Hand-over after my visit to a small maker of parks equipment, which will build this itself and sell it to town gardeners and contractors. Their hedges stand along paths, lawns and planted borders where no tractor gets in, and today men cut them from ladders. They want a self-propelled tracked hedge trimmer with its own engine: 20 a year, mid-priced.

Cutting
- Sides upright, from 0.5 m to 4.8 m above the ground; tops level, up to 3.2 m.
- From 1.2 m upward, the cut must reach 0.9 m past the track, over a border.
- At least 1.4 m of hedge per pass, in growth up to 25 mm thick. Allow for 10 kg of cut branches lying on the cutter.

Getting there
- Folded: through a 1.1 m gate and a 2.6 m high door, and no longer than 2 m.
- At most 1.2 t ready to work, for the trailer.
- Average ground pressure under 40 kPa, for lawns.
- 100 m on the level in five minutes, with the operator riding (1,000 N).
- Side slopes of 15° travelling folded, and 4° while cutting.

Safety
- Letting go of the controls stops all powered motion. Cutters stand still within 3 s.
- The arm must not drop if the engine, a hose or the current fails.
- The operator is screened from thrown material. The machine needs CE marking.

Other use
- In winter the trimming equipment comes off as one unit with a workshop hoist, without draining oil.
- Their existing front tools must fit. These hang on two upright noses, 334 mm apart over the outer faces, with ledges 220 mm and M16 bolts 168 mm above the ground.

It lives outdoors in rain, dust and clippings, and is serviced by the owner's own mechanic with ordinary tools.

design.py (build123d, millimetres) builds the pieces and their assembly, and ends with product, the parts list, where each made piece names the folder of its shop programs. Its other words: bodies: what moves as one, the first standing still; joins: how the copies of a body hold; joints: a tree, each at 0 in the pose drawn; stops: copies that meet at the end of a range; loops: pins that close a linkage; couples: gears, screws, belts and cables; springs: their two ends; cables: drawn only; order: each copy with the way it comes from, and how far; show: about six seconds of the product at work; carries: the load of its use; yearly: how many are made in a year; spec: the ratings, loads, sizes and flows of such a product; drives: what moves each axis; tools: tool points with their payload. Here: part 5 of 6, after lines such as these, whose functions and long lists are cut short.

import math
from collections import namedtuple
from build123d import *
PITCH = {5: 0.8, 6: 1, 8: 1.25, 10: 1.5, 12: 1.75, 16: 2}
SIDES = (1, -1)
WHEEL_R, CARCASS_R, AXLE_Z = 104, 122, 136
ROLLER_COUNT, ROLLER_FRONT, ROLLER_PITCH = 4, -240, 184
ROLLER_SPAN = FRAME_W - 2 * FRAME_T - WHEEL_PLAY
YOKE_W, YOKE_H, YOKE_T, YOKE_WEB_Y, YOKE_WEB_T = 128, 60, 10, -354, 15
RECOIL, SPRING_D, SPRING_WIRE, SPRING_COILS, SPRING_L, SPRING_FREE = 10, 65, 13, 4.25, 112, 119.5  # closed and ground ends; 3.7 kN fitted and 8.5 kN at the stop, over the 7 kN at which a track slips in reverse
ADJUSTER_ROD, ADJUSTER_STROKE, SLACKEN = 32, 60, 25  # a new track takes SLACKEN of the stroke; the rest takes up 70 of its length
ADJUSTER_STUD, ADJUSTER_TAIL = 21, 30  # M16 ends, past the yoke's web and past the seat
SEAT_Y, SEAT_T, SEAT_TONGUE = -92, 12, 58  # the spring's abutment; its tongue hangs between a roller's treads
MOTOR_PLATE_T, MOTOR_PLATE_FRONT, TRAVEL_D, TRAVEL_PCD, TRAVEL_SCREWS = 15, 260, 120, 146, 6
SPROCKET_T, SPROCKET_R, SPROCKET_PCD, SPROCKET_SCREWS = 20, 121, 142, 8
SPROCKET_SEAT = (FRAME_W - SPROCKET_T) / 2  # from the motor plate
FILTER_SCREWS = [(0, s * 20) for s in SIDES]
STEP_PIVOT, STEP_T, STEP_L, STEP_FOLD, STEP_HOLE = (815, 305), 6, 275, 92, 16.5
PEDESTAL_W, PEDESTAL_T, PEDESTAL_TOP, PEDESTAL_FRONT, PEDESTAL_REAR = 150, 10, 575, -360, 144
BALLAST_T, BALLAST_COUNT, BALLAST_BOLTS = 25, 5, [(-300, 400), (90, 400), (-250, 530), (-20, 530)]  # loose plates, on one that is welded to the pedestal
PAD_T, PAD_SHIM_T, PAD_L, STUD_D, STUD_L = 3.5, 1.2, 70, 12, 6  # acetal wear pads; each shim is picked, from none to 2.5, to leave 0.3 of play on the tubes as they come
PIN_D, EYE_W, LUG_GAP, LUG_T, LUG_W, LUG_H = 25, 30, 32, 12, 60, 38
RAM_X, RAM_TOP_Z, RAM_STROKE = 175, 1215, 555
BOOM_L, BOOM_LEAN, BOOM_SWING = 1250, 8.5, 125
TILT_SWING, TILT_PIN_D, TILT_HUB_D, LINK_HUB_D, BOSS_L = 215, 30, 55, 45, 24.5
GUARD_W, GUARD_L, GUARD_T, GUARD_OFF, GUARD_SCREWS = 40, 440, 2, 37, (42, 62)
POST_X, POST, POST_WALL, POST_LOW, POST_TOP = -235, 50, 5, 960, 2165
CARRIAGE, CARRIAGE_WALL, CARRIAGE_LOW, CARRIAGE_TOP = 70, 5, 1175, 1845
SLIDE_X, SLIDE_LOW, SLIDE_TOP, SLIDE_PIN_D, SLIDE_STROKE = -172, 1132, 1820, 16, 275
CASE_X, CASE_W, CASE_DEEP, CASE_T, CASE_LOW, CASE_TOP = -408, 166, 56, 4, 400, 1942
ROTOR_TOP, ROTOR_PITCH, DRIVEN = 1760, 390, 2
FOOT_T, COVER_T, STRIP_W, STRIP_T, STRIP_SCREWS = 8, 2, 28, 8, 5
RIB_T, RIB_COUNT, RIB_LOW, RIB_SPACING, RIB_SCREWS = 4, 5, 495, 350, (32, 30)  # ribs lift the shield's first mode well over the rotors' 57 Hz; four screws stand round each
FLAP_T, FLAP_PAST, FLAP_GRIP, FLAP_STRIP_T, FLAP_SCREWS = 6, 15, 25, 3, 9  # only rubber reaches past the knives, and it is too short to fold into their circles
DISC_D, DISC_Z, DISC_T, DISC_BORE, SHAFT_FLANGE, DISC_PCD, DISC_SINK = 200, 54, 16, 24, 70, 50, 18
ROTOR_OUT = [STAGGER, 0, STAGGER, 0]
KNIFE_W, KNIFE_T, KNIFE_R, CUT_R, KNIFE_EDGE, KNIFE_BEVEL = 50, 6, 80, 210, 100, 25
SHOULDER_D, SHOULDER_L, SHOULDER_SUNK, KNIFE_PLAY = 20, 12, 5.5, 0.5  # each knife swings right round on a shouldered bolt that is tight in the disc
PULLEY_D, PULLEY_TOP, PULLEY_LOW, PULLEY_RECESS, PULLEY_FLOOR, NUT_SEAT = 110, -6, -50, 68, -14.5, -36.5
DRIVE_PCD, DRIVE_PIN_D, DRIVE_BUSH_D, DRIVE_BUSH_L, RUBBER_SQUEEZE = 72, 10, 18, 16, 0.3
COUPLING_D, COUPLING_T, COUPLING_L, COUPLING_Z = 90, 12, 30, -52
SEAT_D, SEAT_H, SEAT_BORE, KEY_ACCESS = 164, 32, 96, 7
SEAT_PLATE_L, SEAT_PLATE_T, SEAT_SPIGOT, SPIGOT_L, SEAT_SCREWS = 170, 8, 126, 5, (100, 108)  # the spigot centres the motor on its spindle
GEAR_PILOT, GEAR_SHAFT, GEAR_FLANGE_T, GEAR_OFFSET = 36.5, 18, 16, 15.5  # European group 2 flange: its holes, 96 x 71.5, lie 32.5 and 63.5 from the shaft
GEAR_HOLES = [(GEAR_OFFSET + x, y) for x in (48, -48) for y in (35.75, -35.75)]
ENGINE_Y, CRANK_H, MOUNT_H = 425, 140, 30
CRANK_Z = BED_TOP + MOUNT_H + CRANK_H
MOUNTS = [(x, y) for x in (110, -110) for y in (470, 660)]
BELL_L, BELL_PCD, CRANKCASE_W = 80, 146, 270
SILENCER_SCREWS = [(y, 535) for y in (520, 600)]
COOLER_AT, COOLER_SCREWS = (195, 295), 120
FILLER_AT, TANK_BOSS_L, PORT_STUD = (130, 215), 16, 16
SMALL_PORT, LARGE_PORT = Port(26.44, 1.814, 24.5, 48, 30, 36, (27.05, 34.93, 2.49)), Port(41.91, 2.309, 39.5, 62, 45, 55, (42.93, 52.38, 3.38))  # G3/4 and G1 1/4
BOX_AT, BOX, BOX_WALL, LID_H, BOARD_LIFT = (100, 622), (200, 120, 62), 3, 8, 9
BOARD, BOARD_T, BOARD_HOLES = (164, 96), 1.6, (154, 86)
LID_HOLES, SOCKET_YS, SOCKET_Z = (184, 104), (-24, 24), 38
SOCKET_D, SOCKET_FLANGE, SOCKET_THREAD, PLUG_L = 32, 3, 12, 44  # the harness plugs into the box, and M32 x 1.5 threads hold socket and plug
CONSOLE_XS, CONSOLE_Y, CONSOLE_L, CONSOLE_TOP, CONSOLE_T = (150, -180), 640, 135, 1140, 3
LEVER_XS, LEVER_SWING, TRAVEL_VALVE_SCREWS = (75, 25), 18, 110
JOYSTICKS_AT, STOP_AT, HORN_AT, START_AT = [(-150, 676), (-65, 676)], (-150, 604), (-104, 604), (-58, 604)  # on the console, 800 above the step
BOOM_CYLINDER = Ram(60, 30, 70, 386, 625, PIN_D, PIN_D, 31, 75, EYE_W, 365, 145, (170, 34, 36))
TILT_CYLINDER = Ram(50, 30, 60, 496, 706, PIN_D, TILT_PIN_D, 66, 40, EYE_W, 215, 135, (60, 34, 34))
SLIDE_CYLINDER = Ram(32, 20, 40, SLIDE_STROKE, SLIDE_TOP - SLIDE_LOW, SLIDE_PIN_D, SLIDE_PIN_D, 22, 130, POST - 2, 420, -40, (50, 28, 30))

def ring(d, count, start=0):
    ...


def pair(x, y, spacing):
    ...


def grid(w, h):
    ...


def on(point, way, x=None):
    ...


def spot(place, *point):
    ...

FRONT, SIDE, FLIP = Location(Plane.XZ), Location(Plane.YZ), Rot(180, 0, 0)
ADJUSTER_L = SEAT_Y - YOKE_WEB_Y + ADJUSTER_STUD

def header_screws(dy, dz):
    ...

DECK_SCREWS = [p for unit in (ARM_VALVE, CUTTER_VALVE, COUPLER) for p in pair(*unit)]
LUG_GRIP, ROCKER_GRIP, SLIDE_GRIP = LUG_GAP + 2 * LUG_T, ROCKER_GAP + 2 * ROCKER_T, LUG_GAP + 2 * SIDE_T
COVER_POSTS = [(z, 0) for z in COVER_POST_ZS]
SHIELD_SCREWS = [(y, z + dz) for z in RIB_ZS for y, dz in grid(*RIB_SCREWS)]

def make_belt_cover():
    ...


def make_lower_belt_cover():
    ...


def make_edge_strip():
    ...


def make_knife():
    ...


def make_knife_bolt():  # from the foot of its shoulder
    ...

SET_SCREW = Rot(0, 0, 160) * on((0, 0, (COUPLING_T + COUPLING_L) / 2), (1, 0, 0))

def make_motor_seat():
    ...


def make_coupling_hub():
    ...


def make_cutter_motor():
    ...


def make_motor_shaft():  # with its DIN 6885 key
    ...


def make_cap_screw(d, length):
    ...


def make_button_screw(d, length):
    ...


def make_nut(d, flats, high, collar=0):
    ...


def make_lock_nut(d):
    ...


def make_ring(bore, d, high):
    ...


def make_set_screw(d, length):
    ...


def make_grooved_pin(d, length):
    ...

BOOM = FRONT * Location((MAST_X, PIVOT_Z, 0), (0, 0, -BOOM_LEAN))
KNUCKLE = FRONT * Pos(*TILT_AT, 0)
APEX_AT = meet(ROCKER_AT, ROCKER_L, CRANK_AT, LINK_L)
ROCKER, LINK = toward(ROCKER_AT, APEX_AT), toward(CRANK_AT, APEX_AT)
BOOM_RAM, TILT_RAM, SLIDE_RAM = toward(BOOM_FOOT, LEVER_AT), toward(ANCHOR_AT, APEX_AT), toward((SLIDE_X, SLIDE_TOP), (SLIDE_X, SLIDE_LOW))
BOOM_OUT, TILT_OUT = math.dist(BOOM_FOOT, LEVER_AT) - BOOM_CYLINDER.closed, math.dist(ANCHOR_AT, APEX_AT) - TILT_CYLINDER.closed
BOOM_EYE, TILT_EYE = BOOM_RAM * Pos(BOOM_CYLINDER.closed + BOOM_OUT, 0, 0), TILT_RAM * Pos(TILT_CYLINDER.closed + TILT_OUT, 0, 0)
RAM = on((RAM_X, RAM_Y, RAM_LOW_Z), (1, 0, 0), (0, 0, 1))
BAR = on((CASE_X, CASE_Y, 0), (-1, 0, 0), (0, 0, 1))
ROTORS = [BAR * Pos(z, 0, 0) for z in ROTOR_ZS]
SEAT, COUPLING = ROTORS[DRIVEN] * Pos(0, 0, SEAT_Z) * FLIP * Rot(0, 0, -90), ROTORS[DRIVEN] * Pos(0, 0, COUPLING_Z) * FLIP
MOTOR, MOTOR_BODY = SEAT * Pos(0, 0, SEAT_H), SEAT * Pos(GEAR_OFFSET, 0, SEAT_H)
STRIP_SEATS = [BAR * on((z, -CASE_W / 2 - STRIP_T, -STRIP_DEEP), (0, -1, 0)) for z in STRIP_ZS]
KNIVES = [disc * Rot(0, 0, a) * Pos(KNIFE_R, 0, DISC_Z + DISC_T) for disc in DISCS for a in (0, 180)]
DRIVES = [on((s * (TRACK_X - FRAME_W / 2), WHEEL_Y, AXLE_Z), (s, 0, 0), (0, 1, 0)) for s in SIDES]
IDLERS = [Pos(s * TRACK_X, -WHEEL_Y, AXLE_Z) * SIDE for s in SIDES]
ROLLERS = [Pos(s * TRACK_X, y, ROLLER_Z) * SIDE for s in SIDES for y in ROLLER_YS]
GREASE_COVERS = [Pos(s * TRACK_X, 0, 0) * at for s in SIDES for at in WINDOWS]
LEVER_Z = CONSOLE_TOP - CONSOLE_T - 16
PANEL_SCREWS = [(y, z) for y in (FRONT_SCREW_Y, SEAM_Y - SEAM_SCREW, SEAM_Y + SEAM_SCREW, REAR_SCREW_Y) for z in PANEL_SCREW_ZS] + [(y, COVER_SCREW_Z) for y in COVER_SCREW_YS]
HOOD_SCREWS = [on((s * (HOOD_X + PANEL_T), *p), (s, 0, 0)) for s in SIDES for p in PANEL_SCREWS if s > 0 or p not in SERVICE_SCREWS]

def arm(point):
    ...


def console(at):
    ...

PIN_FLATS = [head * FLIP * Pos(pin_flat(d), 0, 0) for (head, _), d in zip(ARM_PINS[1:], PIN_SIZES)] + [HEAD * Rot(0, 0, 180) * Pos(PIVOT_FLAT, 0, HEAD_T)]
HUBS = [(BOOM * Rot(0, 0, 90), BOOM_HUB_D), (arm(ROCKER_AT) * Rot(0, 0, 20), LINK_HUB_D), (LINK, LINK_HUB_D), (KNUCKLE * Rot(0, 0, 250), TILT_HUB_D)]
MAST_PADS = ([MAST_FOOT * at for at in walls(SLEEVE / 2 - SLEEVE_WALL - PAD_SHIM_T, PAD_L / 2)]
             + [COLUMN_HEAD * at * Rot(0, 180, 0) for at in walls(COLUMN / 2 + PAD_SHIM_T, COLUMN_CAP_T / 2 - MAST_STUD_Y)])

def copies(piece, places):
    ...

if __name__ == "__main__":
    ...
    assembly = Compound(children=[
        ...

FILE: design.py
        *copies(make_knife(), [at * Pos(0, 0, KNIFE_T + KNIFE_PLAY / 2) * FLIP for at in KNIVES]),  # Knife
        *copies(make_knife_bolt(), [at * Pos(0, 0, -SHOULDER_SUNK) for at in KNIVES]),  # Knife bolt
        *copies(make_nut(12, 18, 9, 3), [at * Pos(0, 0, -DISC_T) * FLIP for at in KNIVES]),  # Knife nut
        BAR * make_belt_cover(),  # Belt cover-1
        BAR * make_lower_belt_cover(),  # Lower belt cover-1
        *copies(make_button_screw(8, 16), [BAR * Pos(*p, -CASE_DEEP - COVER_T) * FLIP for p in COVER_POSTS]),  # Cover screw
        BAR * on((0, -CASE_W / 2 - STRIP_T, 0), (0, 1, 0), (1, 0, 0)) * make_edge_strip(),  # Edge strip-1
        *copies(make_ring(6.4, 18, 1.6), STRIP_SEATS),  # Strip washer
        *copies(make_button_screw(6, 25), [at * Pos(0, 0, 1.6) for at in STRIP_SEATS]),  # Strip screw
        *copies(make_lock_nut(6), [at * Pos(0, 0, -STRIP_T - CASE_T) * FLIP for at in STRIP_SEATS]),  # Strip nut
        SEAT * make_motor_seat(),  # Motor seat-1
        *copies(make_cap_screw(8, 40), [SEAT * Pos(*p, SEAT_H) for p in grid(*SEAT_SCREWS)]),  # Seat screw
        MOTOR * make_cutter_motor(),  # Cutter motor-1
        MOTOR * Rot(0, 0, 90) * make_motor_shaft(),  # Cutter motor shaft-1
        *copies(make_cap_screw(8, 30), [MOTOR * Pos(*p, GEAR_FLANGE_T) for p in GEAR_HOLES]),  # Motor screw
        COUPLING * make_coupling_hub(),  # Coupling hub-1
        COUPLING * SET_SCREW * Pos(0, 0, GEAR_SHAFT / 2 + 10) * make_set_screw(6, 10),  # Set screw-1
        *copies(make_grooved_pin(DRIVE_PIN_D, 30), [COUPLING * Pos(*p, COUPLING_T) * FLIP for p in ring(DRIVE_PCD, 3, 60)]),  # Drive pin
        *copies(make_ring(DRIVE_PIN_D - RUBBER_SQUEEZE, DRIVE_BUSH_D + 2 * RUBBER_SQUEEZE, DRIVE_BUSH_L), [ROTORS[DRIVEN] * Pos(*p, PULLEY_LOW) for p in ring(DRIVE_PCD, 3, 60)]),  # Drive bush
    ])

# The product

YELLOW, GREY, RED, BLACK, ZINC = "#f6b80a paint", "#5f6b76 paint", "#d3221a paint", "black paint", "zinc steel"
S235, S355, DC01, C45, ALLOY = "mild steel S235", "structural steel S355", "steel DC01", "steel C45", "alloy steel 42CrMo4"
WEAR, BUSH_BRONZE, ACETAL, ALUMINIUM, SHEET_ALUMINIUM = "wear steel 450 HB", "phosphor bronze", "acetal (POM)", "aluminium 6061-T6", "aluminium 5052-H32"
RUBBER = "rubber NR"


def made(material, finish, *names):
    return {name: {"folder": name.lower().replace(" ", "_"), "material": material, "finish": finish} for name in names}


def standard(size, *names):
    return {name: {"bought": size} for name in names}


def unit(title, material, finish, grams, *threads):
    return {"bought": title, "material": material, "finish": finish, "grams": grams, **({"threads": [t for row in threads for t in row]} if threads else {})}


def xyz(place, *point):
    return [round(v, 2) + 0.0 for v in spot(place, *point)]


def thread(male, d, deep, *mouths, pitch=None):
    """Threads that run against each mouth's z."""
    return [{"male": male, "d": d, "pitch": pitch or PITCH[d], "from": xyz(at, 0, 0, 0), "to": xyz(at, 0, 0, -deep)} for at in mouths]


def tapped(d, deep, *mouths, pitch=None):
    return thread(False, d, deep, *mouths, pitch=pitch)


def port_thread(port):
    return thread(True, port.d, PORT_STUD, Location(), pitch=port.pitch)


def top(z, points):
    return [Pos(*p, z) for p in points]


def under(z, points):
    return [Pos(*p, z) * FLIP for p in points]


def no(name, *numbers):
    return [f"{name}-{k}" for k in numbers or (1,)]


def upto(name, count, group=0):
    """The copies of a piece in one of its equal groups."""
    return no(name, *range(group * count + 1, (group + 1) * count + 1))


def each(*names):
    return [f"{name}-1" for name in names]


def join(kind, these, those):
    return [[a, b, kind] for a in these for b in those]


def pairs(kind, these, those):
    return [[a, b, kind] for a, b in zip(these, those)]


TRAVEL_MOTOR = "orbital wheel motor 250 cm3, 600 N m at 175 bar, with overcentre valve and spring-applied brake released by a shuttle valve"
GREASE_CYLINDER = f"grease track adjuster cylinder {ADJUSTER_ROD} x {ADJUSTER_STROKE}, with grease valve and spring rod"
RAM_NAME = "two-stage double-acting telescopic hydraulic cylinder 53/38 x 1110, ported at base and gland, with overcentre holding valve"  # the eyes of all four cylinders come with dry-running bushes
# The tilt cylinder's valve has a 120 bar relief on the piston side, and the slide cylinder a switch at the end of its stroke
BOOM_NAME, TILT_NAME, SLIDE_NAME = (f"double-acting hydraulic cylinder {c.bore}/{c.rod} x {c.stroke} with holding valve" for c in (BOOM_CYLINDER, TILT_CYLINDER, SLIDE_CYLINDER))
CUTTER_MOTOR = "hydraulic gear motor group 2, 11 cm3, 38.5 L/min at 135 bar, with outside drain, 150 bar cross-line reliefs and anti-cavitation valves"
LEVER_VALVE = "two-spool lever valve 40 L/min, spring centred, with 200 bar relief, pressure carry-over and an inlet section with solenoid bypass and 6 L/min creep regulator, two coils 12 V 1 A"
STOP_BUTTON = "emergency stop button 22 mm, latching, 2 NC contacts 12 V 10 A"
PANEL_THREAD = thread(True, 22, 14, Location(), pitch=1.5)
BRONZE = "sintered bronze SINT-A50, oil-soaked"

PIECES = {
    **made(S355, GREY, "Cross tube", "Chassis plate", "Front plate", "Rear plate", "Track frame", "Cheek", "Motor plate", "Gusset", "Adjuster seat", "Yoke arm", "Yoke web", "Idler", "Idler hub", "Step"),
    **made(S235, GREY, "Guide rail"),
    **made(DC01, GREY, "Grease cover"),
    "Battery stop": {"folder": "guide_rail", "material": S235, "finish": YELLOW},
    "Lifting eye": {"folder": "cylinder_lug", "material": S355, "finish": YELLOW},
    "Console ear": {"folder": "tank_ear", "material": S235, "finish": YELLOW},
    **made(C45, BLACK, "Roller"),
    **made(WEAR, BLACK, "Sprocket"),
    **made("spring steel", BLACK, "Recoil spring"),
    **made(S355, YELLOW, "Lock lug", "Bed", "Deck", "Parking leg", "Column", "Column cap", "Pedestal web", "Pedestal cheek", "Inner cheek", "Pedestal crown", "Cylinder lug", "Mast", "Head plate", "Head ring", "Mast stub",
           "Boom", "Lever plate", "Fork plate", "Anchor lug", "Boom hub", "Rocker hub", "Link hub", "Tilt hub", "Pin boss", "Rocker", "Link", "Link boss", "Knuckle plate", "Post", "Carriage", "Slide lug",
           "Clamp plate", "Bar tube", "Clamp sleeve", "Bar foot", "Seat plate", "Jack lug", "Pivot washer", "Ballast seat", "Ballast plate"),
    **made(S235, YELLOW, "Bulkhead", "Rear wall", "Hood post", "Hood rail", "Shelf", "Tank shell", "Tank back", "Tank floor", "Tank lid", "Tank boss", "Suction boss", "Gauge pad", "Tank ear",
           "Front band", "Rear band", "Stub cap", "Boom cap", "Post cap", "Bar case", "Bar top", "Bar shield", "Cover post", "Clamp packer", "Pin stop", "Tank baffle",
           "Mast collar", "Shield rib", "Console deck"),
    **made(DC01, YELLOW, "Front panel left", "Front panel right", "Rear panel", "Top cover", "Console"),
    **made(S235, BLACK, "Grab rail"),
    **made(DC01, RED, "Rod guard"),
    **made(S235, ZINC, "Battery strap", "Keep plate", "Clamp shim"),
    **made(RUBBER, "black rubber", "Shield flap"),
    **made(DC01, ZINC, "Mast shim", "Carriage shim"),
    **made(ALLOY, ZINC, "Ram pin", "Boom pin", "Lift pin", "Lug pin", "Lever pin", "Tilt pin", "Crank pin", "Rocker pin", "Apex pin", "Lower slide pin", "Upper slide pin"),
    **made(ALLOY, "steel", "Idler axle", "Roller axle", "Seal sleeve", "Spindle", "Long spindle"),
    **made(S355, ZINC, "Spindle housing", "Knife disc", "Coupling hub"),
    **made(S235, "steel", "Inner spacer", "Outer spacer", "Pulley spacer"),
    **made(BUSH_BRONZE, "bronze", "Boom bush"),
    **made(ACETAL, "#f0c020 plastic", "Mast pad", "Carriage pad"),
    **made(ALUMINIUM, "aluminium", "Pulley"),
    **made(ALUMINIUM, "#55585e paint", "Motor seat"),
    **made(SHEET_ALUMINIUM, "aluminium", "Belt cover", "Lower belt cover", "Heat shield", "Flap strip"),
    **made("PP", "#c8202c plastic", "Edge strip"),
    **made(WEAR, "steel", "Knife"),
    **made("FR4", "green plastic", "Driver board"),

    **standard("ISO4017 M8x12", "Keeper bolt"),
    **standard("ISO4017 M8x16", "Tank bolt", "Console bolt", "Slide pin bolt"),
    **standard("ISO4017 M8x90", "Jack screw"),
    **standard("ISO4017 M10x20", "Mount bolt"),
    **standard("ISO4017 M12x25", "Pin bolt", "Roller bolt", "Guide bolt"),
    **standard("ISO4017 M12x110", "Clamp bolt"),
    **standard("ISO4017 M12x120", "Mast lock bolt"),
    **standard("ISO4017 M16x35", "Lock bolt", "Pivot bolt", "Nose bolt"),
    **standard("ISO4017 M16x55", "Step bolt"),
    **standard("ISO4017 M16x140", "Ballast bolt"),
    **standard("ISO4762 M4x20", "Lid screw"),
    **standard("ISO4762 M8x12", "Strap screw"),
    **standard("ISO4762 M8x16", "Housing screw"),
    **standard("ISO4762 M8x20", "Silencer screw", "Cooler screw"),
    **standard("ISO4762 M8x25", "Filter screw", "Bell screw"),
    **standard("ISO4762 M8x30", "Pump screw", "Motor screw"),
    **standard("ISO4762 M8x35", "Sprocket screw"),
    **standard("ISO4762 M8x40", "Seat screw"),
    **standard("ISO4762 M8x50", "Manifold screw"),
    **standard("ISO4762 M8x70", "Valve screw"),
    **standard("ISO4762 M10x30", "Travel motor screw"),
    **standard("ISO10642 M8x16", "Disc screw"),
    **standard("ISO7380 M3x8", "Board screw"),
    **standard("ISO7380 M5x6", "Lead clip screw"),
    **standard("ISO7380 M5x8", "Clip screw", "Box screw", "Panel screw", "Sensor screw"),
    **standard("ISO7380 M5x10", "Shelf screw", "Fuse holder screw", "Shield screw"),
    **standard("ISO7380 M5x12", "Fuel tank screw"),
    **standard("ISO7380 M6x10", "Grease cover screw"),
    **standard("ISO7380 M6x12", "Guard screw"),
    **standard("ISO7380 M6x20", "Flap screw"),
    **standard("ISO7380 M6x25", "Strip screw"),
    **standard("ISO7380 M6x45", "Hold lever screw"),
    **standard("ISO7380 M8x16", "Travel valve screw", "Cover screw"),
    **standard("ISO7380 M8x40", "Rail screw"),
    **standard("ISO2338 8x16", "Pivot dowel"),
    **standard("ISO4026 M5x16", "Axle screw"),
    **standard("ISO4026 M6x10", "Set screw"),
    **standard("ISO4032 M8", "Jack nut"),
    **standard("ISO4035 M20x1.5", "Pulley nut"),
    **standard("ISO7040 M6", "Strip nut", "Flap nut", "Hold lever nut"),
    **standard("ISO7040 M8", "Rail nut"),
    **standard("ISO7040 M12", "Clamp nut", "Mast lock nut"),
    **standard("ISO7040 M16", "Adjuster nut", "Step nut", "Nose nut"),
    **standard("ISO7089 M8", "Housing washer"),
    **standard("ISO7089 M16", "Step washer"),
    "Knife bolt": unit("shouldered blade bolt M12 x 26, class 10.9, hardened shoulder 20 x 12", ALLOY, "blackened steel", 88, thread(True, 12, 26, Location())),
    "Knife nut": unit("all-metal lock nut ISO 7042 M12, class 10", "steel", ZINC, 16, tapped(12, 12, FLIP)),
    "Pulley washer": unit("wedge-lock washer pair DIN 25201-4 M20, wide, 21.4 x 39 x 3", "steel", ZINC, 19),
    "Fuel tank washer": unit("large washer DIN 9021 M5, 5.3 x 15 x 1.2", "steel", ZINC, 1.5),
    "Strip washer": unit("large washer ISO 7093 M6, 6.4 x 18 x 1.6", "steel", ZINC, 2.8),
    **dict.fromkeys(("Slide pin washer", "Keeper washer"), unit("large washer ISO 7093 M8, 8.4 x 24 x 2", "steel", ZINC, 6.2)),
    "Pin washer": unit("large washer ISO 7093 M12, 13 x 37 x 3", "steel", ZINC, 22),
    "Drive pin": unit("grooved pin ISO 8745 10 x 30, half-length grooves", "steel", "steel", 18),
    **standard("BEARING 6205", "Bearing outer ring", "Bearing inner ring", "Wheel bearing outer ring", "Wheel bearing inner ring"),  # 2RS, greased for life
    "Step spring": unit("disc spring 31.5 x 16.3 x 1.25, pressed from 2.15 to 1.6 high", "spring steel 51CrV4", "blackened steel", 5.6),
    "Lock shim": unit("shim ring DIN 988, 17 x 24 x 1.5", "steel", "steel", 2.7),
    "Tilt bush": unit("flanged sintered bush 30 x 38 x 30, flange 46 x 4", BRONZE, "bronze", 98.5),
    "Link bush": unit("wrapped composite bush 30 x 34 x 30", "mild steel strip with sintered bronze and PTFE lining", ZINC, 45),
    "Linkage bush": unit("flanged sintered bush 25 x 32 x 20, flange 39 x 3.5", BRONZE, "bronze", 50.4),
    "Circlip": {**unit("bore circlip DIN 472 52 x 2, groove 55 x 2.15", "spring steel", "blackened steel", 8.8), "flexible": True},
    **dict.fromkeys(("Shaft seal", "Wheel seal"), unit("rotary shaft seal 30 x 52 x 7, type AS, nbr", "rubber NBR", "black rubber", 19)),
    "Key": unit("parallel key DIN6885 A 8 x 7 x 18, steel C45", C45, "steel", 7.2),
    "Grease nipple": unit("straight cone-head grease nipple M6", "steel", ZINC, 3.1, thread(True, 6, 5.5, Location())),
    "Drive bush": unit("pin coupling bush 10 x 18 x 16, 80 Shore A", "rubber NBR", "black rubber", 3.5),
    "Belt": unit("ribbed belt 5PK1125", "rubber EPDM", "black rubber", 105),
    "Wing screw": unit("wing screw M5 x 10, DIN 316, zinc steel", "steel", ZINC, 7.4, thread(True, 5, 10, Location())),
    "Ram tie": {**unit("cable tie 300 x 7.6, weatherproof", "PA6", "black plastic", 4), "flexible": True},
    "Hose clip": unit("P-clip DIN 3016, 49 x 12", "steel", ZINC, 36),
    "Lead clip": unit("cable clip DIN 3016, 8 x 12, rubber lined", "steel", ZINC, 4),
    "Deck grommet": unit("rubber hose grommet for a 96 mm hole, 96 x 88, 25 mm panel", "rubber EPDM", "black rubber", 60),
    "Mast plug": unit("ribbed insert plug for 100 x 100 x 5 tube", "LDPE", "#f6b80a plastic", 65),
    "Track": unit("rubber track 180 x 72 x 37 with steel bars and cords", "rubber NR", "#2a2a2d rubber", 32000),
    "Travel motor": unit(TRAVEL_MOTOR, "cast iron", GREY, 13000, tapped(10, 15, *under(0, ring(TRAVEL_PCD, TRAVEL_SCREWS)))),
    "Travel hub": unit(TRAVEL_MOTOR, "cast iron", "#8a95a0 paint", 8000, tapped(8, 15, *top(SPROCKET_SEAT, ring(SPROCKET_PCD, SPROCKET_SCREWS)))),
    "Grease cylinder": unit(GREASE_CYLINDER, "steel", BLACK, 1500, thread(True, 16, ADJUSTER_TAIL, Pos(0, 0, -SEAT_T - ADJUSTER_TAIL) * FLIP)),
    "Grease piston": unit(GREASE_CYLINDER, "steel", ZINC, 700, thread(True, 16, ADJUSTER_STUD, Pos(0, 0, ADJUSTER_L))),
    "Engine": unit("V-twin petrol engine 690 cm3, 16.5 kW at 3600 rpm, with 12 V starter and 26 A alternator", "aluminium", BLACK, 45000,
                   tapped(10, 32, *under(-CRANK_H, [(x, y - ENGINE_Y) for x, y in MOUNTS])),
                   tapped(8, 22, *[on((0, 0, 0), (0, -1, 0), (1, 0, 0)) * at for at in top(0, ring(BELL_PCD, 4, 45))]),
                   tapped(8, 20, *[on((CRANKCASE_W / 2, y - ENGINE_Y, z - CRANK_Z), (1, 0, 0)) for y, z in SILENCER_SCREWS]),
                   tapped(8, 18, *header_screws(-ENGINE_Y, -CRANK_Z))),
    "Silencer": unit("side silencer with two-port header, gaskets and spark arrester for the V-twin engine", "steel", BLACK, 2600),
    "Rubber mount": unit("anti-vibration engine mount 50 x 30, M10 stud and M10 tapped hole", "rubber NR", "black rubber", 152, thread(True, 10, 28, Pos(0, 0, MOUNT_H + 28)), tapped(10, 12, FLIP)),
    "Bell housing": unit("bell housing, engine to group 2 pump", "aluminium", "aluminium", 1100, tapped(8, 16, *top(BELL_L, GEAR_HOLES))),
    "Pump coupling": unit("flexible jaw coupling 25 / 18, keyed", "aluminium", "aluminium", 450),
    "Pump": unit("tandem gear pump group 2, 12 + 6 cm3, 250 bar, with a 170 bar relief valve built into the 12 cm3 section", "aluminium", "aluminium", 6500),
    "Cooler": unit("oil cooler 5 kW with thermostat and fan 12 V 60 W", "aluminium", BLACK, 6000, tapped(8, 16, *under(0, [(0, s * COOLER_SCREWS / 2) for s in SIDES]))),
    "Return filter": unit("spin-on return filter 10 micron, 60 L/min, G3/4 ports in its mounting face, with bypass and clogging indicator", "steel", BLACK, 1200, tapped(8, 16, *under(0, FILTER_SCREWS))),
    "Battery": unit("lead-acid starter battery 12 V 30 Ah", "PP", "black plastic", 9500),
    "Strap pad": unit("self-adhesive pad of firm closed-cell EPDM foam, 120 x 30 x 6", "foam", "black rubber", 4),
    "Fuel tank": unit("petrol tank 7.5 L with cap, tap and drained scupper round its neck", "HDPE", "black plastic", 1200),
    "Scupper seal": unit("push-on edge seal for a 6 mm rim, 283 long", "rubber NBR", "black rubber", 30),
    "Suction adapter": unit("tank adapter G1 1/4 with strainer, 100 L/min", "steel", ZINC, 480, port_thread(LARGE_PORT)),
    "Suction seal": unit("bonded seal G1 1/4, 42.93 x 52.38 x 3.38, steel and NBR", "steel", ZINC, 15),
    "Return adapter": unit("tank adapter G3/4 with slotted diffuser, 60 L/min", "steel", ZINC, 210, port_thread(SMALL_PORT)),
    "Return seal": unit("bonded seal G3/4, 27.05 x 34.93 x 2.49, steel and NBR", "steel", ZINC, 6),
    "Filler cap": unit("filler and breather cap G3/4 with gasket", "PA6", "black plastic", 60, port_thread(SMALL_PORT)),
    "Drain plug": unit("screw plug DIN908 G3/4, steel, hexagon socket 12", "steel", ZINC, 85, port_thread(SMALL_PORT)),
    "Probe plug": unit("sealing screw M10 x 16 with captive seal, for the thermometer port", "steel", "blackened steel", 21, thread(True, 10, 16, Location())),
    "Level gauge": unit("oil level gauge with face seals, 127 mm centres", "PC", "#e08a10 plastic", 70),
    "Gauge bolt": unit("banjo bolt M10 x 30 for the level gauge", "steel", ZINC, 26, thread(True, 10, 30, Location())),
    "Fuse holder": unit("sealed two-way blade fuse holder, fuses 30 A and 10 A", "PA6", "black plastic", 70),
    "Arm valve": unit("four-section solenoid valve block 4/3, 20 L/min, coils 12 V 1.5 A, with unloader, 200 bar relief and a flow regulator in each section; the lift section has two, 10 L/min to raise and 2 L/min to lower",
                      "steel", BLACK, 8300),
    "Cutter valve": unit("solenoid valve 4/2, 60 L/min, spring return to P to T with A and B blocked, 150 bar relief, coil 12 V 1.5 A", "steel", BLACK, 5500),
    "Multi coupler": unit("four-line flat-face multi-coupler with 16-pole plug", "steel", ZINC, 2600),
    "Manifold": unit("clamp block for seven steel pipes, 18, 15 and 5 x 8, and a lead", "aluminium", "aluminium", 480),

    "Travel valve": unit(LEVER_VALVE, "cast iron", BLACK, 5600, tapped(8, 16, *top(0, pair(0, 0, TRAVEL_VALVE_SCREWS)))),
    "Travel lever": unit(LEVER_VALVE, "steel", "#d3221a plastic", 110),
    "Control box": unit("die-cast enclosure 200 x 120 x 70, IP65, with mounting flange", "aluminium", "aluminium", 630,
                        tapped(3, 7, *top(BOARD_LIFT, grid(*BOARD_HOLES)), pitch=0.5), tapped(4, 14, *top(BOX[2], grid(*LID_HOLES)), pitch=0.7)),
    "Box lid": unit("lid with gasket for the 200 x 120 enclosure", "aluminium", "aluminium", 270),
    "Harness socket": unit("round panel socket, 23 poles 13 A, keyed, IP67, M32 x 1.5", "PA6", "black plastic", 40,
                           thread(True, SOCKET_D, SOCKET_THREAD, Location(), Pos(0, 0, SOCKET_FLANGE + SOCKET_THREAD + 2), pitch=1.5)),
    "Harness plug": unit("round cable plug, 23 poles 13 A, keyed, IP67, with coupling ring and strain relief", "PA6", "black plastic", 50, tapped(SOCKET_D, SOCKET_THREAD, FLIP, pitch=1.5)),
    "Socket nut": unit("lock nut M32 x 1.5", "PA6", "black plastic", 3, tapped(SOCKET_D, 5, FLIP, pitch=1.5)),
    "Stop button body": unit(STOP_BUTTON, "PA6", "black plastic", 40, PANEL_THREAD),
    "Stop button head": unit(STOP_BUTTON, "PA6", "red plastic", 20),
    "Joystick": unit("two-axis joystick switch 22 mm, 12 V, spring centred", "PA6", "black plastic", 90, PANEL_THREAD),
    "Key switch": unit("ignition key switch 22 mm, off-run-start, 12 V 30 A", "PA6", "black plastic", 70, PANEL_THREAD),
    "Panel fuse": unit("panel fuse holder 22 mm with screw cap, IP67, fuse 15 A", "PA6", "black plastic", 30, PANEL_THREAD),
    "Hold lever": unit("hold-to-run lever switch for a 25 mm rail, sealed, 12 V 15 A", "PA6", "black plastic", 70),
    "Start button": unit("push button 22 mm with full guard, 12 V", "PA6", "green plastic", 40, PANEL_THREAD),
    "Horn": unit("panel sounder 22 mm, 12 V 30 mA", "PA6", "black plastic", 25, PANEL_THREAD),
    "Engine control": unit("push-pull control 22 mm, turn to lock, with Bowden cable, for throttle or choke", "PA6", "black plastic", 60, PANEL_THREAD),
    "Inclinometer": unit("sealed inclinometer, 360 degrees, 5 V, output 0.5 to 4.5 V", "PA6-GF30", "black plastic", 35),
    "Roof grommet": unit("rubber grommet for a 40 mm hole, 40 x 32, 4 mm panel", "rubber EPDM", "black rubber", 7),
    "Bed grommet": unit("rubber grommet for a 14 mm hole, 14 x 8, 10 mm panel", "rubber EPDM", "black rubber", 2.5),
    "Rail plug": unit("ribbed insert plug for 25 x 3 tube", "LDPE", "black plastic", 4),
    "Wall grommet": unit("rubber grommet for a 12 mm hole, 12 x 7, 5 mm panel", "rubber EPDM", "black rubber", 1.5),
    "Panel nut": unit("panel nut M22 x 1.5", "PA6", "black plastic", 3, tapped(22, 6, FLIP, pitch=1.5)),
    "Ram barrel": unit(RAM_NAME, "steel", RED, 5400),
    "Ram valve": unit(RAM_NAME, "steel", ZINC, 1000),
    "Ram stage": unit(RAM_NAME, "steel", "chrome", 4100),
    "Ram rod": unit(RAM_NAME, "steel", "chrome", 4500),
    "Ram eye": unit(RAM_NAME, "steel", RED, 1100),
    "Boom barrel": unit(BOOM_NAME, "steel", RED, 5600),
    "Boom valve": unit(BOOM_NAME, "steel", ZINC, 2400),
    "Boom rod": unit(BOOM_NAME, "steel", "chrome", 3300),
    "Boom eye": unit(BOOM_NAME, "steel", RED, 800, tapped(6, 14, *top(EYE_W / 2, [(-x, 0) for x in GUARD_SCREWS]))),
    "Tilt barrel": unit(TILT_NAME, "steel", RED, 5500),
    "Tilt valve": unit(TILT_NAME, "steel", ZINC, 800),
    "Tilt rod": unit(TILT_NAME, "steel", "chrome", 3600),
    "Tilt eye": unit(TILT_NAME, "steel", RED, 450),
    "Slide barrel": unit(SLIDE_NAME, "steel", RED, 3000),
    "Slide valve": unit(SLIDE_NAME, "steel", ZINC, 500),
    "Slide rod": unit(SLIDE_NAME, "steel", "chrome", 1000),
    "Slide eye": unit(SLIDE_NAME, "steel", RED, 1200),
    "Cutter motor": unit(CUTTER_MOTOR, "aluminium", "aluminium", 3200),
    "Cutter motor shaft": unit(CUTTER_MOTOR, "steel", "steel", 190),
}

HANDS = ("left", "right")
WHEELS = upto("Roller", len(ROLLERS)) + upto("Idler hub", 2)
AXLES = upto("Roller axle", len(ROLLERS)) + upto("Idler axle", 2)


def in_wheel(k):
    return [WHEELS[k], *upto("Wheel bearing outer ring", 2, k), *upto("Wheel seal", 2, k)]


def on_axle(k):
    return [AXLES[k], *upto("Wheel bearing inner ring", 2, k), *upto("Seal sleeve", 2, k)]


SPINDLES = [f"{'Long spindle' if out else 'Spindle'}-{k // 2 + 1}" for k, out in enumerate(ROTOR_OUT)]
BODIES = {
    "frame": [],
    **{f"{hand} sprocket": no("Travel hub", k + 1) + no("Sprocket", k + 1) + upto("Sprocket screw", SPROCKET_SCREWS, k) for k, hand in enumerate(HANDS)},
    **{f"{hand} yoke": upto("Yoke arm", 2, k) + no("Yoke web", k + 1) + on_axle(len(ROLLERS) + k) + upto("Axle screw", 2, k)
       + no("Grease cylinder", k + 1) + no("Grease piston", k + 1) + upto("Adjuster nut", 2, k) for k, hand in enumerate(HANDS)},
    **{f"{hand} idler": no("Idler", k + 1) + in_wheel(len(ROLLERS) + k) for k, hand in enumerate(HANDS)},
    **{f"roller {k + 1}": in_wheel(k) for k in range(len(ROLLERS))},
    "step": each("Step"),
    **{f"{hand} lever": no("Travel lever", k + 1) for k, hand in enumerate(HANDS)},
    "stop button": each("Stop button head"),
    "ram stage": each("Ram stage"),
    "mast": each("Mast", "Mast collar", "Head plate", "Head ring", "Mast stub", "Stub cap", "Lifting eye", "Mast plug", "Manifold", "Boom pin", "Pivot washer", "Pivot dowel", "Pivot bolt", "Ram rod", "Ram eye")
    + no("Cylinder lug", 3, 4, 5, 6) + no("Pin stop", 1, 8) + upto("Mast pad", 4) + upto("Mast shim", 4) + upto("Manifold screw", 2) + each("Lift pin", "Lug pin") + upto("Pin washer", 2) + upto("Pin bolt", 2),
    "boom": each("Boom", "Boom cap", "Boom hub", "Rocker hub", "Lever pin", "Tilt pin") + upto("Lever plate", 2) + upto("Fork plate", 2) + upto("Anchor lug", 2) + upto("Boom bush", 2)
    + upto("Linkage bush", 2) + upto("Pin boss", 2) + upto("Grease nipple", 2) + no("Lug pin", 2) + no("Pin stop", 2, 3, 4) + no("Pin washer", 3, 4, 5) + no("Pin bolt", 3, 4, 5) + upto("Hose clip", 2) + upto("Clip screw", 2)
    + no("Inclinometer", 2) + upto("Sensor screw", 2, 1),
    "boom barrel": each("Boom barrel", "Boom valve"),
    "boom rod": each("Boom rod", "Boom eye", "Rod guard") + upto("Guard screw", 2),
    "tilt barrel": each("Tilt barrel", "Tilt valve"),
    "tilt rod": each("Tilt rod", "Tilt eye"),
    "rocker": upto("Rocker", 2) + each("Rocker pin", "Apex pin") + no("Pin stop", 6, 7) + no("Pin washer", 7, 8) + no("Pin bolt", 7, 8),
    "link": upto("Link", 2) + each("Link hub") + upto("Link boss", 2) + upto("Link bush", 2) + upto("Linkage bush", 2, 1) + no("Grease nipple", 3),
    "post": each("Post", "Post cap", "Tilt hub", "Crank pin", "Slide rod", "Slide eye", "Lower slide pin", "Slide pin washer", "Slide pin bolt") + upto("Knuckle plate", 2) + upto("Tilt bush", 2)
    + no("Grease nipple", 4) + no("Pin stop", 5) + no("Pin washer", 6) + no("Pin bolt", 6) + no("Inclinometer", 3) + upto("Sensor screw", 2, 2),
    "bar": each("Carriage", "Clamp packer", "Clamp shim", "Slide barrel", "Slide valve", "Upper slide pin", "Bar case", "Bar tube", "Bar top", "Bar foot", "Bar shield", "Seat plate", "Belt cover", "Lower belt cover", "Edge strip", "Motor seat", "Cutter motor")
    + upto("Carriage pad", 8) + upto("Carriage shim", 8) + upto("Slide lug", 2) + upto("Clamp plate", 2) + no("Slide pin washer", 2) + no("Slide pin bolt", 2) + upto("Clamp bolt", 2)
    + upto("Clamp nut", 2) + upto("Clamp sleeve", 2) + upto("Cover post", 5) + upto("Jack lug", 3) + upto("Jack screw", 3) + upto("Jack nut", 3) + upto("Spindle housing", 4) + upto("Housing washer", 16)
    + upto("Housing screw", 16) + upto("Bearing outer ring", 8) + upto("Outer spacer", 4) + upto("Circlip", 4) + upto("Shaft seal", 4) + upto("Belt", 3) + upto("Cover screw", 5)
    + upto("Strip washer", STRIP_SCREWS) + upto("Strip screw", STRIP_SCREWS) + upto("Strip nut", STRIP_SCREWS) + upto("Seat screw", 4) + upto("Motor screw", 4) + no("Hose clip", 3) + no("Clip screw", 3)
    + upto("Shield rib", RIB_COUNT) + upto("Shield screw", len(SHIELD_SCREWS)) + each("Shield flap", "Flap strip") + upto("Flap screw", FLAP_SCREWS) + upto("Flap nut", FLAP_SCREWS),
    **{f"rotor {k + 1}": [SPINDLES[k]] + [f"{name}-{k + 1}" for name in ("Inner spacer", "Pulley spacer", "Key", "Pulley", "Pulley washer", "Pulley nut", "Knife disc")] + upto("Bearing inner ring", 2, k)
       + upto("Disc screw", 4, k) + upto("Knife bolt", 2, k) + upto("Knife nut", 2, k)
       + (each("Cutter motor shaft", "Coupling hub", "Set screw") + upto("Drive pin", 3) + upto("Drive bush", 3) if k == DRIVEN else []) for k in range(len(ROTORS))},
    **{f"knife {k + 1}": no("Knife", k + 1) for k in range(len(KNIVES))},
}

JOINS = [  # screws without a lock nut go in with medium threadlocker, which is left off this list
    *join("weld", upto("Cross tube", 2), upto("Chassis plate", 2) + upto("Track frame", 2)),
    *join("weld", each("Front plate", "Rear plate"), upto("Chassis plate", 2)),
    *[j for k in range(2) for j in (
        *join("weld", upto("Cheek", 2, k) + no("Adjuster seat", k + 1) + no("Motor plate", k + 1), no("Track frame", k + 1)),
        *join("weld", no("Gusset", k + 1), no("Motor plate", k + 1) + no("Chassis plate", k + 1) + no("Cross tube", 2)),
        *join("weld", upto("Yoke arm", 2, k), no("Yoke web", k + 1)))],
    *pairs("weld", upto("Guide rail", 4), upto("Cheek", 4)),
    *pairs("weld", upto("Idler", 2), upto("Idler hub", 2)),
    *[j for k, wheel in enumerate(WHEELS) for j in join("press", in_wheel(k)[1:], [wheel])],
    *[j for k, axle in enumerate(AXLES) for j in join("glue", upto("Seal sleeve", 2, k), [axle])],  # retaining compound, which also seals the seat
    *join("weld", each("Bed"), upto("Lock lug", 4, 1) + each("Bulkhead", "Rear wall") + upto("Hood post", 2) + upto("Battery stop", 2)),
    *join("weld", upto("Hood rail", 2), each("Bulkhead", "Rear wall")),
    *pairs("weld", upto("Hood rail", 2), upto("Hood post", 2)),
    *join("weld", each("Tank shell", "Tank back"), each("Tank floor", "Tank lid")),
    *join("weld", each("Tank shell"), each("Tank back", "Gauge pad") + upto("Tank ear", 2)),
    *join("weld", each("Tank floor"), each("Suction boss", "Tank baffle") + upto("Tank boss", 3)),
    *pairs("weld", each("Tank baffle") + no("Tank boss", 4), each("Tank back", "Tank lid")),
    *join("glue", each("Strap pad"), each("Battery strap")),
    *join("press", each("Scupper seal"), each("Fuel tank")),
    *join("weld", each("Console deck"), each("Console") + upto("Console ear", 2)),
    *join("weld", each("Deck"), upto("Lock lug", 4) + upto("Parking leg", 4) + each("Column", "Front band", "Rear band", "Pedestal cheek", "Inner cheek") + upto("Pedestal web", 2) + upto("Cylinder lug", 2)),
    *join("weld", each("Column"), each("Column cap", "Pedestal crown") + upto("Pedestal web", 2)),
    *join("weld", each("Pedestal cheek", "Inner cheek"), each("Pedestal crown", "Front band", "Rear band") + upto("Pedestal web", 2)),
    *join("weld", each("Ballast seat"), each("Pedestal cheek")),
    *join("weld", each("Mast"), each("Mast collar", "Head plate", "Head ring", "Mast stub", "Lifting eye") + no("Cylinder lug", 3, 4)),
    *join("weld", each("Mast stub"), each("Stub cap") + no("Cylinder lug", 5, 6)),
    *join("press", each("Mast plug") + upto("Mast pad", 4), each("Mast")),
    *join("press", upto("Carriage pad", 8), each("Carriage")),
    *pairs("snap", each("Deck grommet", "Roof grommet", "Wall grommet", "Bed grommet"), each("Deck", "Console deck", "Rear wall", "Bed")),
    *join("press", upto("Rail plug", 2), each("Grab rail")),
    *join("tie", upto("Ram tie", 2), each("Ram barrel")),
    *join("weld", each("Boom"), each("Boom cap", "Boom hub") + upto("Lever plate", 2) + upto("Fork plate", 2) + upto("Anchor lug", 2)),
    *join("weld", each("Boom hub"), upto("Lever plate", 2)),
    *join("weld", each("Rocker hub"), upto("Fork plate", 2)),
    *pairs("weld", upto("Pin boss", 2) + upto("Link boss", 2), upto("Lever plate", 2) + upto("Link", 2)),
    *pairs("weld", upto("Pin stop", len(PIN_FLATS)), no("Cylinder lug", 6) + each("Anchor lug") + no("Lever plate", 2) + each("Fork plate", "Knuckle plate", "Rocker", "Rocker", "Head plate")),
    *join("press", each("Pivot dowel"), each("Boom pin")),
    *join("weld", each("Link hub"), upto("Link", 2)),
    *join("weld", upto("Knuckle plate", 2), each("Tilt hub", "Post")),
    *join("weld", each("Post cap"), each("Post")),
    *pairs("press", upto("Boom bush", 2) + upto("Linkage bush", 4) + upto("Tilt bush", 2) + upto("Link bush", 2), each(*["Boom hub"] * 2, *["Rocker hub"] * 2, *["Link hub"] * 2, *["Tilt hub"] * 2) + upto("Link boss", 2)),
    *join("weld", each("Carriage"), upto("Slide lug", 2) + each("Clamp plate", "Clamp packer")),
    *join("weld", each("Clamp packer"), no("Clamp plate", 2)),
    *join("weld", each("Bar case"), each("Bar tube", "Bar top", "Bar foot", "Seat plate") + upto("Cover post", 5) + upto("Jack lug", 3)),
    *join("weld", each("Bar tube"), each("Bar top") + upto("Clamp sleeve", 2)),
    *join("weld", each("Bar shield"), upto("Shield rib", RIB_COUNT)),
    *pairs("press", upto("Shaft seal", 4), upto("Spindle housing", 4)),
    *pairs("snap", upto("Circlip", 4), upto("Spindle housing", 4)),
    *join("press", upto("Drive pin", 3), each("Coupling hub")),
    *join("press", upto("Drive bush", 3), no("Pulley", DRIVEN + 1)),
    *join("press", each("Pump coupling"), each("Engine")),
]

X, Y, Z = [1, 0, 0], [0, 1, 0], [0, 0, 1]
LEFT, REAR, RIGHT, AHEAD, DOWNWARD = X, Y, [-1, 0, 0], [0, -1, 0], [0, 0, -1]


def joint(name, kind, parent, child, at, axis, *span, **more):
    return {"name": name, "type": kind, "on": parent, "moves": child, "at": xyz(at, 0, 0, 0), "axis": axis, **({"range": list(span)} if span else {}), **more}


def way(place, *direction):
    return [round(v, 4) + 0.0 for v in spot(place, *direction) - place.position]


JOINTS = [
    *[joint(f"{hand} track", "hinge", "frame", f"{hand} sprocket", at, X) for hand, at in zip(HANDS, DRIVES)],
    *[joint(f"{hand} recoil", "slide", "frame", f"{hand} yoke", at, Y, 0, RECOIL) for hand, at in zip(HANDS, IDLERS)],  # with the grease let out, the yoke comes back by SLACKEN more
    *[joint(f"{hand} idler", "hinge", f"{hand} yoke", f"{hand} idler", at, X) for hand, at in zip(HANDS, IDLERS)],
    *[joint(f"roller {k + 1}", "hinge", "frame", f"roller {k + 1}", at, X) for k, at in enumerate(ROLLERS)],
    joint("step", "hinge", "frame", "step", Pos(0, *STEP_PIVOT), X, 0, STEP_FOLD, holds_by=each("Step spring", "Step")),
    *[joint(f"{hand} lever", "hinge", "frame", f"{hand} lever", Pos(x, CONSOLE_Y, LEVER_Z), X, -LEVER_SWING, LEVER_SWING, holds_by=["Travel valve-1", f"Travel lever-{k + 1}"])
      for k, (hand, x) in enumerate(zip(HANDS, LEVER_XS))],  # the valve holds no setting: its spring centres a lever that is let go
    joint("stop button", "slide", "frame", "stop button", console(STOP_AT), DOWNWARD, 0, 5, holds_by=each("Stop button body", "Stop button head")),
    joint("lift first stage", "slide", "frame", "ram stage", RAM, Z, 0, RAM_STROKE),
    joint("lift second stage", "slide", "ram stage", "mast", RAM, Z, 0, RAM_STROKE),
    joint("boom", "hinge", "mast", "boom", BOOM, Y, 0, BOOM_SWING),
    joint("boom cylinder foot", "hinge", "mast", "boom barrel", BOOM_RAM, Y),
    joint("boom cylinder", "slide", "boom barrel", "boom rod", BOOM_EYE, way(BOOM_RAM, 1, 0, 0), -BOOM_OUT, BOOM_CYLINDER.stroke - BOOM_OUT),
    joint("tilt", "hinge", "boom", "post", KNUCKLE, AHEAD, 0, TILT_SWING, after={"boom": 90, "bar slide": SLIDE_STROKE}),  # the controller sees to this order, from its sensors
    joint("rocker", "hinge", "boom", "rocker", ROCKER, AHEAD),
    joint("link", "hinge", "rocker", "link", arm(APEX_AT), AHEAD),
    joint("tilt cylinder foot", "hinge", "boom", "tilt barrel", TILT_RAM, AHEAD),
    joint("tilt cylinder", "slide", "tilt barrel", "tilt rod", TILT_EYE, way(TILT_RAM, 1, 0, 0), -TILT_OUT, TILT_CYLINDER.stroke - TILT_OUT),
    joint("bar slide", "slide", "post", "bar", Pos(POST_X, 0, CARRIAGE_LOW), Z, 0, SLIDE_STROKE),
    *[joint(f"rotor {k + 1}", "hinge", "bar", f"rotor {k + 1}", at, RIGHT) for k, at in enumerate(ROTORS)],
    *[joint(f"knife {k + 1}", "hinge", f"rotor {k // 2 + 1}", f"knife {k + 1}", at, RIGHT, holds_by="load") for k, at in enumerate(KNIVES)],
]


def put(names, side=None, travel=0, **more):
    return {"put": names, **({"from": side, "travel": travel} if side else {}), **more}


def group(name, *steps):
    return {"group": name, "steps": list(steps)}


def sides(names, travel, one=LEFT):
    """The first half of the copies comes from one side, the rest from the other."""
    half = len(names) // 2
    return [put(names[:half], one, travel), put(names[half:], [-v for v in one], travel)]


def pivot(k, pin_name, side, grip):
    """A pin, then its washer and bolt from the far side."""
    far = [-v for v in side]
    return [put([pin_name], side, grip + 10), put(no("Pin washer", k), far, 5), put(no("Pin bolt", k), far, 25)]


def wheel_steps(k):
    """Both bearings, then the seals."""
    rings = [no("Wheel bearing outer ring", n) + no("Wheel bearing inner ring", n) for n in (2 * k + 1, 2 * k + 2)]
    return [put(rings[0], LEFT, 30), put(rings[1], RIGHT, 30), *sides(upto("Wheel seal", 2, k), 12)]


def idler_steps(k, out):
    hand, n, wheel = HANDS[k], k + 1, len(ROLLERS) + k
    return [
        group(f"{hand} idler", put(no("Idler hub", n)), put(no("Idler", n), LEFT, 70), *wheel_steps(wheel), *sides(upto("Seal sleeve", 2, wheel), 12)),
        group(f"{hand} yoke", put(no("Yoke web", n)), put(upto("Yoke arm", 2, k), AHEAD, 10)),
        group(f"{hand} adjuster", put(no("Grease cylinder", n) + no("Grease piston", n)), put(no("Recoil spring", n), REAR, 160), put([f"@{hand} yoke"], AHEAD, 55),
              put(no("Adjuster nut", 2 * k + 1), AHEAD, 25), put([f"@{hand} idler"], AHEAD, 150), put(no("Idler axle", n), out, YOKE_W + 5), put(upto("Axle screw", 2, k), AHEAD, 20)),
        put([f"@{hand} adjuster"], AHEAD, 480),
        put(no("Adjuster nut", 2 * n), path=[[0, 35, 0], [0, 0, -100]]),  # with the valve aimed at its window
    ]


def shimmed(kind, places):
    """Each wear pad takes its shim on its studs."""
    return [group(f"{kind} pad {k + 1}", put(no(f"{kind} pad", k + 1)), put(no(f"{kind} shim", k + 1), way(at, 0, 0, 1), 10)) for k, at in enumerate(places)]


def into_wall(kind, k, at, out):
    """A pad goes in at the tube's mouth, and is pressed outward into its holes."""
    return put([f"@{kind} pad {k + 1}"], path=[way(at, 0, 0, -STUD_L), [0, 0, out * (PAD_L + 10)]])


def spindle_steps(k):
    n = k + 1
    return [
        group(f"spindle {n}", put(no("Spindle housing", n)),
              put(no("Bearing outer ring", 2 * n - 1) + no("Bearing inner ring", 2 * n - 1), RIGHT, 70), put(no("Outer spacer", n), RIGHT, 55), put(no("Inner spacer", n), RIGHT, 55),
              put(no("Bearing outer ring", 2 * n) + no("Bearing inner ring", 2 * n), RIGHT, 35), put(no("Circlip", n), RIGHT, 20), put(no("Shaft seal", n), RIGHT, 12),
              put([SPINDLES[k]], RIGHT, 110), put(no("Pulley spacer", n), LEFT, 45), put(no("Key", n), Z, 10)),
        group(f"disc {n}", put(no("Knife disc", n)), put(upto("Knife", 2, k), RIGHT, 10), put(upto("Knife bolt", 2, k), RIGHT, 45), put(upto("Knife nut", 2, k), LEFT, 25)),
    ]


ROTOR_NUMBERS, ROLLER_BOLTS = range(1, len(ROTORS) + 1), [upto("Roller bolt", 2 * ROLLER_COUNT, k) for k in range(2)]
ORDER = [  # each weldment is bored and painted before bushes, screws and bought units go on it, which the steps leave unsaid
    # Undercarriage
    put(upto("Cross tube", 2)), put(upto("Chassis plate", 2), Z, 40), put(each("Front plate", "Rear plate"), Z, 160), *sides(upto("Track frame", 2), 20),
    put(upto("Adjuster seat", 2), DOWNWARD, 130), put(upto("Motor plate", 2), REAR, 120), put(upto("Gusset", 2), Z, 80), put(upto("Cheek", 4), AHEAD, 260), put(upto("Guide rail", 4), Z, 40),
    *idler_steps(0, LEFT), *idler_steps(1, RIGHT),
    *[group(f"roller {k + 1}", put(no("Roller", k + 1)), *wheel_steps(k), put(no("Roller axle", k + 1), LEFT, ROLLER_SPAN + 5), *sides(upto("Seal sleeve", 2, k), 12)) for k in range(len(ROLLERS))],
    *[put([f"@roller {k + 1}"], DOWNWARD, 90) for k in range(len(ROLLERS))],
    put(ROLLER_BOLTS[0][::2], LEFT, 35), put(ROLLER_BOLTS[1][1::2], RIGHT, 35),
    put(ROLLER_BOLTS[0][1::2], path=[[-45, 0, 0], [0, 0, -80]]), put(ROLLER_BOLTS[1][::2], path=[[45, 0, 0], [0, 0, -80]]),
    *[step for k, at in enumerate(GREASE_COVERS) for step in (put(no("Grease cover", k + 1), way(at, 0, 0, 1), 10), put(upto("Grease cover screw", 2, k), way(at, 0, 0, 1), 15))],
    put(upto("Nose bolt", 2), LEFT, 40), put(upto("Nose nut", 2), RIGHT, 25),
    *sides(no("Travel motor", 1) + no("Travel hub", 1) + no("Travel motor", 2) + no("Travel hub", 2), 250),
    *[put(no("Travel motor screw", k * TRAVEL_SCREWS + n + 1), path=[way(at, 0, 0, -35), [0, 0, 200 if spot(at, *p, 0).Z > AXLE_Z - 1 else -100]])
      for k, at in enumerate(DRIVES) for n, p in enumerate(ring(TRAVEL_PCD, TRAVEL_SCREWS))],
    *sides(upto("Sprocket", 2), 90), *sides(upto("Sprocket screw", 2 * SPROCKET_SCREWS), 40),
    put(each("Step"), Z, 60), *[put(no("Step washer", k, k + 3), DOWNWARD, 60) for k in (1, 2, 3)], *sides(upto("Step spring", 2), 5), *sides(upto("Step bolt", 2), 60), *sides(upto("Step nut", 2), 30, RIGHT),
    put(each("Return filter"), LEFT, 20), put(upto("Filter screw", 2), RIGHT, 30),

    # Power unit
    group("engine", put(each("Engine")), put(upto("Rubber mount", 4), DOWNWARD, 35), put(each("Pump coupling"), AHEAD, 45), put(each("Bell housing"), AHEAD, 75),
          put(upto("Bell screw", 4), AHEAD, 30), put(each("Pump"), AHEAD, 40), put(upto("Pump screw", 4), AHEAD, 35)),
    group("tank", put(each("Tank floor")), put(each("Tank shell"), Z, 10), put(each("Gauge pad"), REAR, 210), put(each("Tank baffle"), REAR, 170), put(each("Tank back"), REAR, 10), put(each("Tank lid"), Z, 10),
          put(each("Suction boss") + upto("Tank boss", 3), DOWNWARD, 10), put(no("Tank boss", 4), Z, 10), *sides(upto("Tank ear", 2), 10), put(each("Suction seal") + upto("Return seal", 3), DOWNWARD, 10),
          put(each("Suction adapter", "Drain plug") + upto("Return adapter", 2), DOWNWARD, 105), put(each("Filler cap"), Z, 20), put(each("Level gauge"), AHEAD, 10), put(upto("Gauge bolt", 2) + each("Probe plug"), AHEAD, 35)),
    group("control box", put(each("Control box")), put(upto("Harness socket", 2), RIGHT, 15), put(upto("Socket nut", 2), path=[[12, 0, 0], [0, 0, 50]]),
          put(each("Driver board"), Z, 60), put(upto("Board screw", 4), Z, 60), put(each("Box lid"), Z, 10), put(upto("Lid screw", 4), Z, 25)),
    group("console", put(each("Console deck")), put(upto("Console ear", 2), REAR, 15), put(each("Console"), Z, 10), put(each("Roof grommet"), Z, 15),
          put(each("Travel valve") + upto("Travel lever", 2), DOWNWARD, 310), put(upto("Travel valve screw", 2), Z, 20),
          put(upto("Joystick", 2) + each("Stop button body", "Stop button head", "Horn", "Start button"), Z, 50), put(upto("Panel nut", 5), DOWNWARD, 45)),
    group("battery strap", put(each("Battery strap")), put(each("Strap pad"), DOWNWARD, 180)),
    group("power unit", put(each("Bed")), put(upto("Lock lug", 4, 1), DOWNWARD, 10), put(each("Bulkhead", "Rear wall") + upto("Hood post", 2) + upto("Battery stop", 2), Z, 10), put(upto("Hood rail", 2), Z, 250),
          put(each("Bed grommet"), Z, 580), put(each("Lead clip"), REAR, 20), put(each("Lead clip screw"), REAR, 10), put(each("Fuse holder"), RIGHT, 80), put(upto("Fuse holder screw", 2), Z, 15),
          put(each("Battery"), Z, 720), put(["@battery strap"], path=[[0, 0, 200], [40, 0, 0], [0, 0, 520]]),
          put(no("Strap screw", 1), Z, 720), put(no("Strap screw", 2), path=[[0, 0, 15], [-60, 0, 0]]),
          put(["@engine"], Z, 720), put(upto("Mount bolt", 4), DOWNWARD, 25), put(each("Heat shield"), LEFT, 130), put(each("Silencer"), path=[[0, 2, 0], [0, 0, 14], [430, 0, 0]]),
          put(upto("Silencer screw", 2), LEFT, 25), *[put(no("Silencer screw", *numbers), path=[[0, 60, 0], [s * 130, 0, 0]]) for s, numbers in zip(SIDES, ((3, 4), (5, 6)))],
          put(each("Cooler"), LEFT, 120), put(upto("Cooler screw", 2), DOWNWARD, 25), put(["@tank"], Z, 310), put(upto("Tank bolt", 4), AHEAD, 20),
          put(each("Shelf"), Z, 400), put(upto("Shelf screw", 4), Z, 15), put(each("Fuel tank"), Z, 400), put(each("Scupper seal"), Z, 40), put(upto("Fuel tank washer", 4), Z, 5), put(upto("Fuel tank screw", 4), Z, 15),
          put(["@control box"], Z, 250), put(upto("Box screw", 2), Z, 15), put(upto("Harness plug", 2), RIGHT, 20), put(no("Inclinometer", 1), Z, 10), put(upto("Sensor screw", 2), Z, 12),
          put(each("Key switch", "Panel fuse", "Wall grommet") + upto("Engine control", 2), REAR, 50), put(no("Panel nut", 6, 7, 8, 9), AHEAD, 45), put(each("Grab rail"), REAR, 10), put(upto("Rail plug", 2), DOWNWARD, 15),
          put(upto("Rail screw", 4), REAR, 45), put(upto("Rail nut", 4), AHEAD, 15),
          put(["@console"], Z, 360), put(upto("Console bolt", 4), REAR, 20), put(each("Hold lever"), DOWNWARD, 30), put(each("Hold lever screw"), REAR, 50), put(each("Hold lever nut"), AHEAD, 15),
          put(each("Top cover"), Z, 380),  # after the hoses and leads: nothing is fixed to it
          put(each("Front panel left", "Rear panel"), LEFT, 110), put(each("Front panel right") + no("Rear panel", 2), RIGHT, 110),
          put(upto("Panel screw", len(PANEL_SCREWS)), LEFT, 15), put(upto("Panel screw", len(HOOD_SCREWS))[len(PANEL_SCREWS):] + upto("Wing screw", 4), RIGHT, 15)),
    put(["@power unit"], Z, 90),

    # Platform
    group("platform", put(each("Deck")), put(upto("Lock lug", 4) + upto("Parking leg", 4), DOWNWARD, 10), put(each("Column"), Z, 30), put(each("Column cap"), Z, 10), put(upto("Pedestal web", 2), Z, 10),
          put(upto("Cylinder lug", 2), Z, 10), *sides(each("Pedestal cheek", "Inner cheek"), 10),  # the inner seams are welded and primed while the box is open
          put(each("Pedestal crown"), Z, 1490), put(each("Front band"), [0, -0.7, 0.7], 220), put(each("Rear band"), [0, 0.7, 0.7], 220), put(each("Ballast seat"), LEFT, 10), put(each("Deck grommet"), Z, 40),
          put(each("Arm valve", "Cutter valve", "Multi coupler"), DOWNWARD, 80), put(upto("Valve screw", len(DECK_SCREWS)), DOWNWARD, 75),
          put(each("Mast lock bolt"), Z, 125), put(each("Mast lock nut"), DOWNWARD, 100)),
    put(["@platform"], Z, 110),
    put(upto("Lock shim", 4), DOWNWARD, 170), put(upto("Lock shim", 4, 1), path=[[0, 0, -60], [0, 30, 0], [0, 0, -160]]), put(no("Lock bolt", 1, 2, 5, 6), LEFT, 40), put(no("Lock bolt", 3, 4, 7, 8), RIGHT, 40),
    put(upto("Track", 2), in_place="wound"),  # each is endless, and is levered over its slackened idler
    *[put(no("Ballast plate", k + 1), LEFT, 10) for k in range(BALLAST_COUNT)], put(upto("Ballast bolt", len(BALLAST_BOLTS)), LEFT, 145),

    # Mast
    put(each("Ram barrel", "Ram valve", "Ram stage", "Ram rod", "Ram eye"), Z, 270), put(each("Ram pin"), RIGHT, PEDESTAL_W), put(each("Keeper washer"), RIGHT, 5), put(each("Keeper bolt"), RIGHT, 15),
    put(upto("Ram tie", 2), in_place="tied"),
    *shimmed("Mast", MAST_PADS),
    group("mast", put(each("Mast")), put(each("Head plate") + no("Cylinder lug", 3, 4), AHEAD, 10), put(each("Mast collar"), REAR, 100), put(each("Head ring", "Mast stub"), REAR, 10), put(each("Stub cap"), REAR, 10),
          put(no("Cylinder lug", 5, 6), Z, 10), put(each("Lifting eye"), RIGHT, 10), put(no("Pin stop", 1), REAR, 10), put(no("Pin stop", 8), AHEAD, 10),
          *[into_wall("Mast", k, at, -1) for k, at in enumerate(MAST_PADS[:4])],
          put(each("Manifold"), AHEAD, 10), put(upto("Manifold screw", 2), AHEAD, 65)),
    put(["@mast"], Z, 1480), *[put([f"@Mast pad {n}"], Z, 185) for n in (5, 6, 7, 8)], put(each("Keep plate"), Z, 120), put(each("Guide bolt"), Z, 140), put(each("Mast plug"), Z, 30),
    *pivot(1, "Lift pin-1", LEFT, LUG_GRIP),

    # Boom
    group("boom", put(each("Boom")), put(each("Boom hub"), AHEAD, 100), put(each("Boom cap"), way(BOOM, 0, 1, 0), 10), *sides(upto("Pin boss", 2), 10, AHEAD), *sides(upto("Lever plate", 2), 20, AHEAD),
          *sides(upto("Fork plate", 2), 10, AHEAD), put(each("Rocker hub"), AHEAD, 105), put(upto("Anchor lug", 2), way(BOOM, -1, 0, 0), 10), put(no("Pin stop", 2, 4), AHEAD, 10), put(no("Pin stop", 3), REAR, 10),
          *sides(upto("Boom bush", 2), 45, AHEAD), *sides(upto("Linkage bush", 2), 22, AHEAD), put(no("Grease nipple", 1), way(HUBS[0][0], 1, 0, 0), 30), put(no("Grease nipple", 2), way(HUBS[1][0], 1, 0, 0), 10),
          put(upto("Hose clip", 2), REAR, 10), put(upto("Clip screw", 2), REAR, 12), put(no("Inclinometer", 2), way(BOOM, -1, 0, 0), 10), put(upto("Sensor screw", 2, 1), way(BOOM, -1, 0, 0), 12)),
